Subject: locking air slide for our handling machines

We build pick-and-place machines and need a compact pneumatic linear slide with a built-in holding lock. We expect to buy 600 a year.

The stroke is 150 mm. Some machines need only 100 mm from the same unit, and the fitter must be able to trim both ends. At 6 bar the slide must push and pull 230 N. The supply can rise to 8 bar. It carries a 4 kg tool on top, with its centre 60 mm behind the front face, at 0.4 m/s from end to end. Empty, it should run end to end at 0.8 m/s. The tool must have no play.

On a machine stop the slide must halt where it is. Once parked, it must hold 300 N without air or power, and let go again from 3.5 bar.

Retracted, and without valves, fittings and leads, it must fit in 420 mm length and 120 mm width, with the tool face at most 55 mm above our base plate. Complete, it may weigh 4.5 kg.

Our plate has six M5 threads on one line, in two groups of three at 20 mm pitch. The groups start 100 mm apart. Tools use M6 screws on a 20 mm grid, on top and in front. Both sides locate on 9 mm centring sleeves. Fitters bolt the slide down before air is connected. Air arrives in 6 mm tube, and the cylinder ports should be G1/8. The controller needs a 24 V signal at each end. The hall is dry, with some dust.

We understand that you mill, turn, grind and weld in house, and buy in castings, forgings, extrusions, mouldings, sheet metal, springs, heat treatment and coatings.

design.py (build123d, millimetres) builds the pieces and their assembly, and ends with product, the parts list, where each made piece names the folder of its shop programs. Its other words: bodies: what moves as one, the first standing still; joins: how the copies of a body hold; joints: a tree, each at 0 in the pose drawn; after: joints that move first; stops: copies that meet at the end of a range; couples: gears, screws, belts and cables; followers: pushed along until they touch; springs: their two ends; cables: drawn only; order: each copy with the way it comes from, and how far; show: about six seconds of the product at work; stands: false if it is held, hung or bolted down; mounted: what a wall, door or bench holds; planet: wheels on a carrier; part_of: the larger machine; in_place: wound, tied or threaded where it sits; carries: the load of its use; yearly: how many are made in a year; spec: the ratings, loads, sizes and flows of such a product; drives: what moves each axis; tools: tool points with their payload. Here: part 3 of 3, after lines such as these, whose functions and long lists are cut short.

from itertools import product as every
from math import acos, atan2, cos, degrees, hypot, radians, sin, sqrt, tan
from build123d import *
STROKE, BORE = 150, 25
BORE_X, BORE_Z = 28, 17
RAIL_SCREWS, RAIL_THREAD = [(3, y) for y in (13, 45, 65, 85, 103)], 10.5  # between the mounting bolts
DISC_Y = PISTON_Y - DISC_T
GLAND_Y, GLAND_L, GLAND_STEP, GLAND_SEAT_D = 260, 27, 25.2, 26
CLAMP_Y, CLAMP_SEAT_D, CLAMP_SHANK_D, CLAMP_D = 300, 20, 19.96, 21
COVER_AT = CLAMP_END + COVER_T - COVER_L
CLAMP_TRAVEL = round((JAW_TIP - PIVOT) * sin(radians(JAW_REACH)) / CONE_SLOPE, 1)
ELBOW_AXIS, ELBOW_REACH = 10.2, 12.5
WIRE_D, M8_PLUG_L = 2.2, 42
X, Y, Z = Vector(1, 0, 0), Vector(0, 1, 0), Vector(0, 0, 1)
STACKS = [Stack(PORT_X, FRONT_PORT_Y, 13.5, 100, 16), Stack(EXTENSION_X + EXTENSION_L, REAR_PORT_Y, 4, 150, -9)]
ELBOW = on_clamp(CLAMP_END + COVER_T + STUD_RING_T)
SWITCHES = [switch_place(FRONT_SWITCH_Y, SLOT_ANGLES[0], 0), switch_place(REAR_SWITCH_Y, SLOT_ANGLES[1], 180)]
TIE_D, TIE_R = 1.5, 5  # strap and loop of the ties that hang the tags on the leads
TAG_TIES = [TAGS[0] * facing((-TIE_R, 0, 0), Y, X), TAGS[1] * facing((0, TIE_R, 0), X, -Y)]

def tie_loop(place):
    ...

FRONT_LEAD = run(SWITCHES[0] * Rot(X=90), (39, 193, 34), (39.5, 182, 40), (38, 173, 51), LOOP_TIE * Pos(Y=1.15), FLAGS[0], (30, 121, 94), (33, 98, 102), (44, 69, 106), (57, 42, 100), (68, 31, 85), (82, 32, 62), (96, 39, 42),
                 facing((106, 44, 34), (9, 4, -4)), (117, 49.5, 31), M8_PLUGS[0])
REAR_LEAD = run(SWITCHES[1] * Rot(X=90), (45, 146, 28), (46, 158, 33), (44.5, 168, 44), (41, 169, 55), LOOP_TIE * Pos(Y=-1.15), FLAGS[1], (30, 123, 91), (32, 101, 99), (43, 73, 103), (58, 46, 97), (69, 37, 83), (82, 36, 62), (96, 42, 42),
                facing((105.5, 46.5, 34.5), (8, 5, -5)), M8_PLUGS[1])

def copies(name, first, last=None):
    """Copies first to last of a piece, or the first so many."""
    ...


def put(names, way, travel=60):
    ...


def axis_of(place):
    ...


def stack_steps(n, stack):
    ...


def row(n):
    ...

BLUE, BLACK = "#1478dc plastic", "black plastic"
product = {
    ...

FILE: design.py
    # Supply: air at 6 bar (8 at most ahead of the regulator) from the machine's valves to the two tees, the two pilot fittings and the clamp's elbow.
    # Each chamber fills through its check valve and empties through its flow control valve.
    # 24 V DC, 100 mA from the controller's inputs: front switch by the front lead and M8 plug-1, rear switch by the rear lead and M8 plug-2
    # (pin 1 plus, 3 minus, 4 signal). Stop: the machine vents the pilots, the check valves shut, and the trapped air stops the slide.
    # The clamp parks and never brakes: its valve in the machine has a check valve and an air timer, and vents it 0.5 s later, also when air or power fails.
    "cables": [
        *[{"d": WIRE_D, "finish": "black rubber", "through": lead} for lead in (FRONT_LEAD, REAR_LEAD)],
        *[{"d": TIE_D, "finish": BLACK, "through": tie_loop(place)} for place in TAG_TIES],
    ],
    "order": [
        {"put": ["Body-1"]},
        put("Passage plug-1", X), put("Passage screw-1", Y), put(copies("Block dowel", 2), -Y),
        {"group": "gland", "steps": [{"put": ["Gland-1"]}, put("Rod seal-1", -Y), put("Rod bush-1", -Y), put("Bore ring-2", -Y)]},
        put("@gland", Y, 70), put("Circlip-1", Y),
        # Once in the housing's mouth, the bore keeps the jaws on their spring; they are pushed down until their toes are flush with the foot
        {"group": "jaws", "steps": [{"put": ["Clamp jaw-2"]}, put("Clamp spring-1", Y), put("Clamp jaw-1", Y)]},
        {"group": "clamp piston", "steps": [{"put": ["Clamp piston-1"]}, put("Clamp ring-1", X), put("Return spring-1", -X)]},
        {"group": "clamp cover", "steps": [{"put": ["Clamp cover-1"]}, put("Cover ring-1", -X)]},
        {"group": "clamp", "steps": [{"put": ["Clamp housing-1"]}, put("@jaws", X, 70), put(copies("Jaw pin", 2), Z), put("Spring ring-1", X), put("@clamp piston", X), put("@clamp cover", X)]},
        put("@clamp", X), put("Clamp screw-1", Y),  # its dog clocks the housing; it is tightened once the clamp has shut on the rod
        put("Stud ring-7", X), put(["Elbow stud-1", "Elbow-1", "Elbow collar-1"], X),
        # The rod ring is greased and goes over the rod's thread on a fitting sleeve; the rod then takes it through the piston's lead-in
        {"group": "rod", "steps": [{"put": ["Piston rod-1"]}, put("Rod ring-1", -Y)]},
        {"group": "piston", "steps": [{"put": ["Piston-1"]}, put("Piston seal-1", Y), put("@rod", Y), put("Magnet-1", -Y), put("Piston disc-1", -Y), put("Wear band-1", -Y), put("Piston nut-1", -Y)]},
        put("@piston", -Y, 300),  # air on the elbow holds the clamp open for this
        {"group": "wiper", "steps": [{"put": ["Wiper cap-1"]}, put("Wiper-1", Y)]},
        put("@wiper", Y),
        {"group": "closure", "steps": [{"put": ["Rear closure-1"]}, put("Bore ring-1", Y)]},
        put("@closure", -Y),
        put("Rail-1", Z), put(copies("Rail screw", len(RAIL_SCREWS)), Z),
        # The guide goes together upside down, so that the balls lie in their pockets. The cage is pushed 51 onto the rail;
        # the carriage slips over its free end and then rolls it home, and the pin is driven through the second tool hole.
        {"group": "cage", "steps": [{"put": ["Ball cage-1"]}, put(row(1) + row(2), -Z, 10)]},
        put("@cage", Y, 200),
        {"group": "carriage", "steps": [{"put": ["Carriage-1"]}, put(copies("Carriage dowel", 2), -Y), put(copies("Carriage dowel", 3, 4), Y)]},
        put("@carriage", Y, 300), put("Cage pin-1", Z),
        put("Stop block-1", Y, 120), put(copies("Stop screw", 2), -X),
        put("Stop plate-1", -Y), put(copies("Plate screw", 2), -Y),
        put("Thrust washer-1", Y), put("Yoke-1", Y), put(copies("Yoke screw", 2), Y), put("Coupling bush-1", Y), put("Coupling screw-1", Y),
        # Each lock is seated first with its screw slack; the cartridge is screwed through both threads, set, and then locked
        *[{"group": f"stop {n}", "steps": [{"put": [f"Stop cartridge-{n}"]}, put(f"Buffer-{n}", Y)]} for n in (1, 2)],
        put("Cartridge lock-2", -Y), put("Lock screw-2", -Y), put("@stop 2", -Y, 90),
        {"group": "rear block", "steps": [{"put": ["Rear block-1"]}, put(copies("Transfer ring", 2), Y), put(copies("Plug ring", 2), -Y), put(copies("Port plug", 2), -Y)]},
        put("@rear block", -Y), put(copies("Block screw", 3), -Y),
        put("Cartridge lock-1", -Y), put("Lock screw-1", -Y), put("@stop 1", -Y),
        put(copies("Centring sleeve", 2), Z),
        *[{"group": f"switch {n}", "steps": [{"put": [f"Switch-{n}", f"Switch nose-{n}"]}, put(f"Switch screw-{n}", axis_of(SWITCHES[n - 1]))]} for n in (1, 2)],
        put("@switch 1", -Y, 260), put("@switch 2", -Y, 140),
        *stack_steps(1, STACKS[0]),
        put("Plug ring-3", X), put("Extension spacer-1", X), put("Extension ring-1", X), put("Port extension-1", X),
        *stack_steps(2, STACKS[1]),
        *[put([f"M8 plug-{n}", f"M8 nut-{n}"], Z) for n in (1, 2)],
        put(["Tag-2", "Tag boss-1"], Z), put("Tag-1", Z),
        {"put": ["Cable tie-1"], "in_place": "tied"},
        *[{"put": [name], "in_place": "wound"} for name in copies("Flag label", 2)],  # folded round the lead and stuck to itself
    ],
    "show": [
        {"move": {"clamp": CLAMP_TRAVEL}, "seconds": 0.4},
        {"move": {"slide": STROKE}, "seconds": 1.6},
        {"move": {"clamp": 0}, "seconds": 0.5},
        {"move": {"clamp": CLAMP_TRAVEL}, "seconds": 0.5},
        {"move": {"slide": STROKE / 2}, "seconds": 0.9},
        {"move": {"clamp": 0}, "seconds": 0.4},
        {"move": {"clamp": CLAMP_TRAVEL}, "seconds": 0.4},
        {"move": {"slide": 0}, "seconds": 0.9},
        {"move": {"clamp": 0}, "seconds": 0.4},
    ],
    "carries": [{"on": ["Carriage-1"], "newtons": 40}],
    "part_of": "handling machine",  # its guards keep hands from the yoke and the stop plate
    "stands": False,
    "mounted": ["Body-1"],
    "spec": {
        "grams": 4000,
        "volts": 24,
        "mates": [["Rear block-1", "G1/8"], ["Clamp cover-1", "M5"], ["Carriage-1", "M6"], ["Yoke-1", "M6"]],
        "loads": [{"in": "Body-1", "bar": 8}, {"in": "Clamp housing-1", "bar": 8}, {"joint": "slide", "newtons": 393}],
        "work": [{"drive": "slide", "by": "fluid", "out": "slide", "travel": STROKE, "newtons": 230, "rated": 247}],
        "flows": [
            {"of": "air", "bar": 8, "in": list(STACKS[1].mouths[0].position), "out": [BORE_X, DISC_Y - 4, BORE_Z + 9], "bore": 2.5},
            {"of": "air", "bar": 8, "in": list(STACKS[0].mouths[0].position), "out": [BORE_X, GLAND_Y - 2, BORE_Z + 9], "bore": 2.5},
            {"of": "air", "bar": 8, "in": list((ELBOW * Pos(ELBOW_REACH, 0, ELBOW_AXIS)).position), "out": [BORE_X + COVER_AT - CLAMP_TRAVEL / 2, CLAMP_Y, BORE_Z + 5], "open": {"clamp": CLAMP_TRAVEL}, "bore": 2},
        ],
    },
}
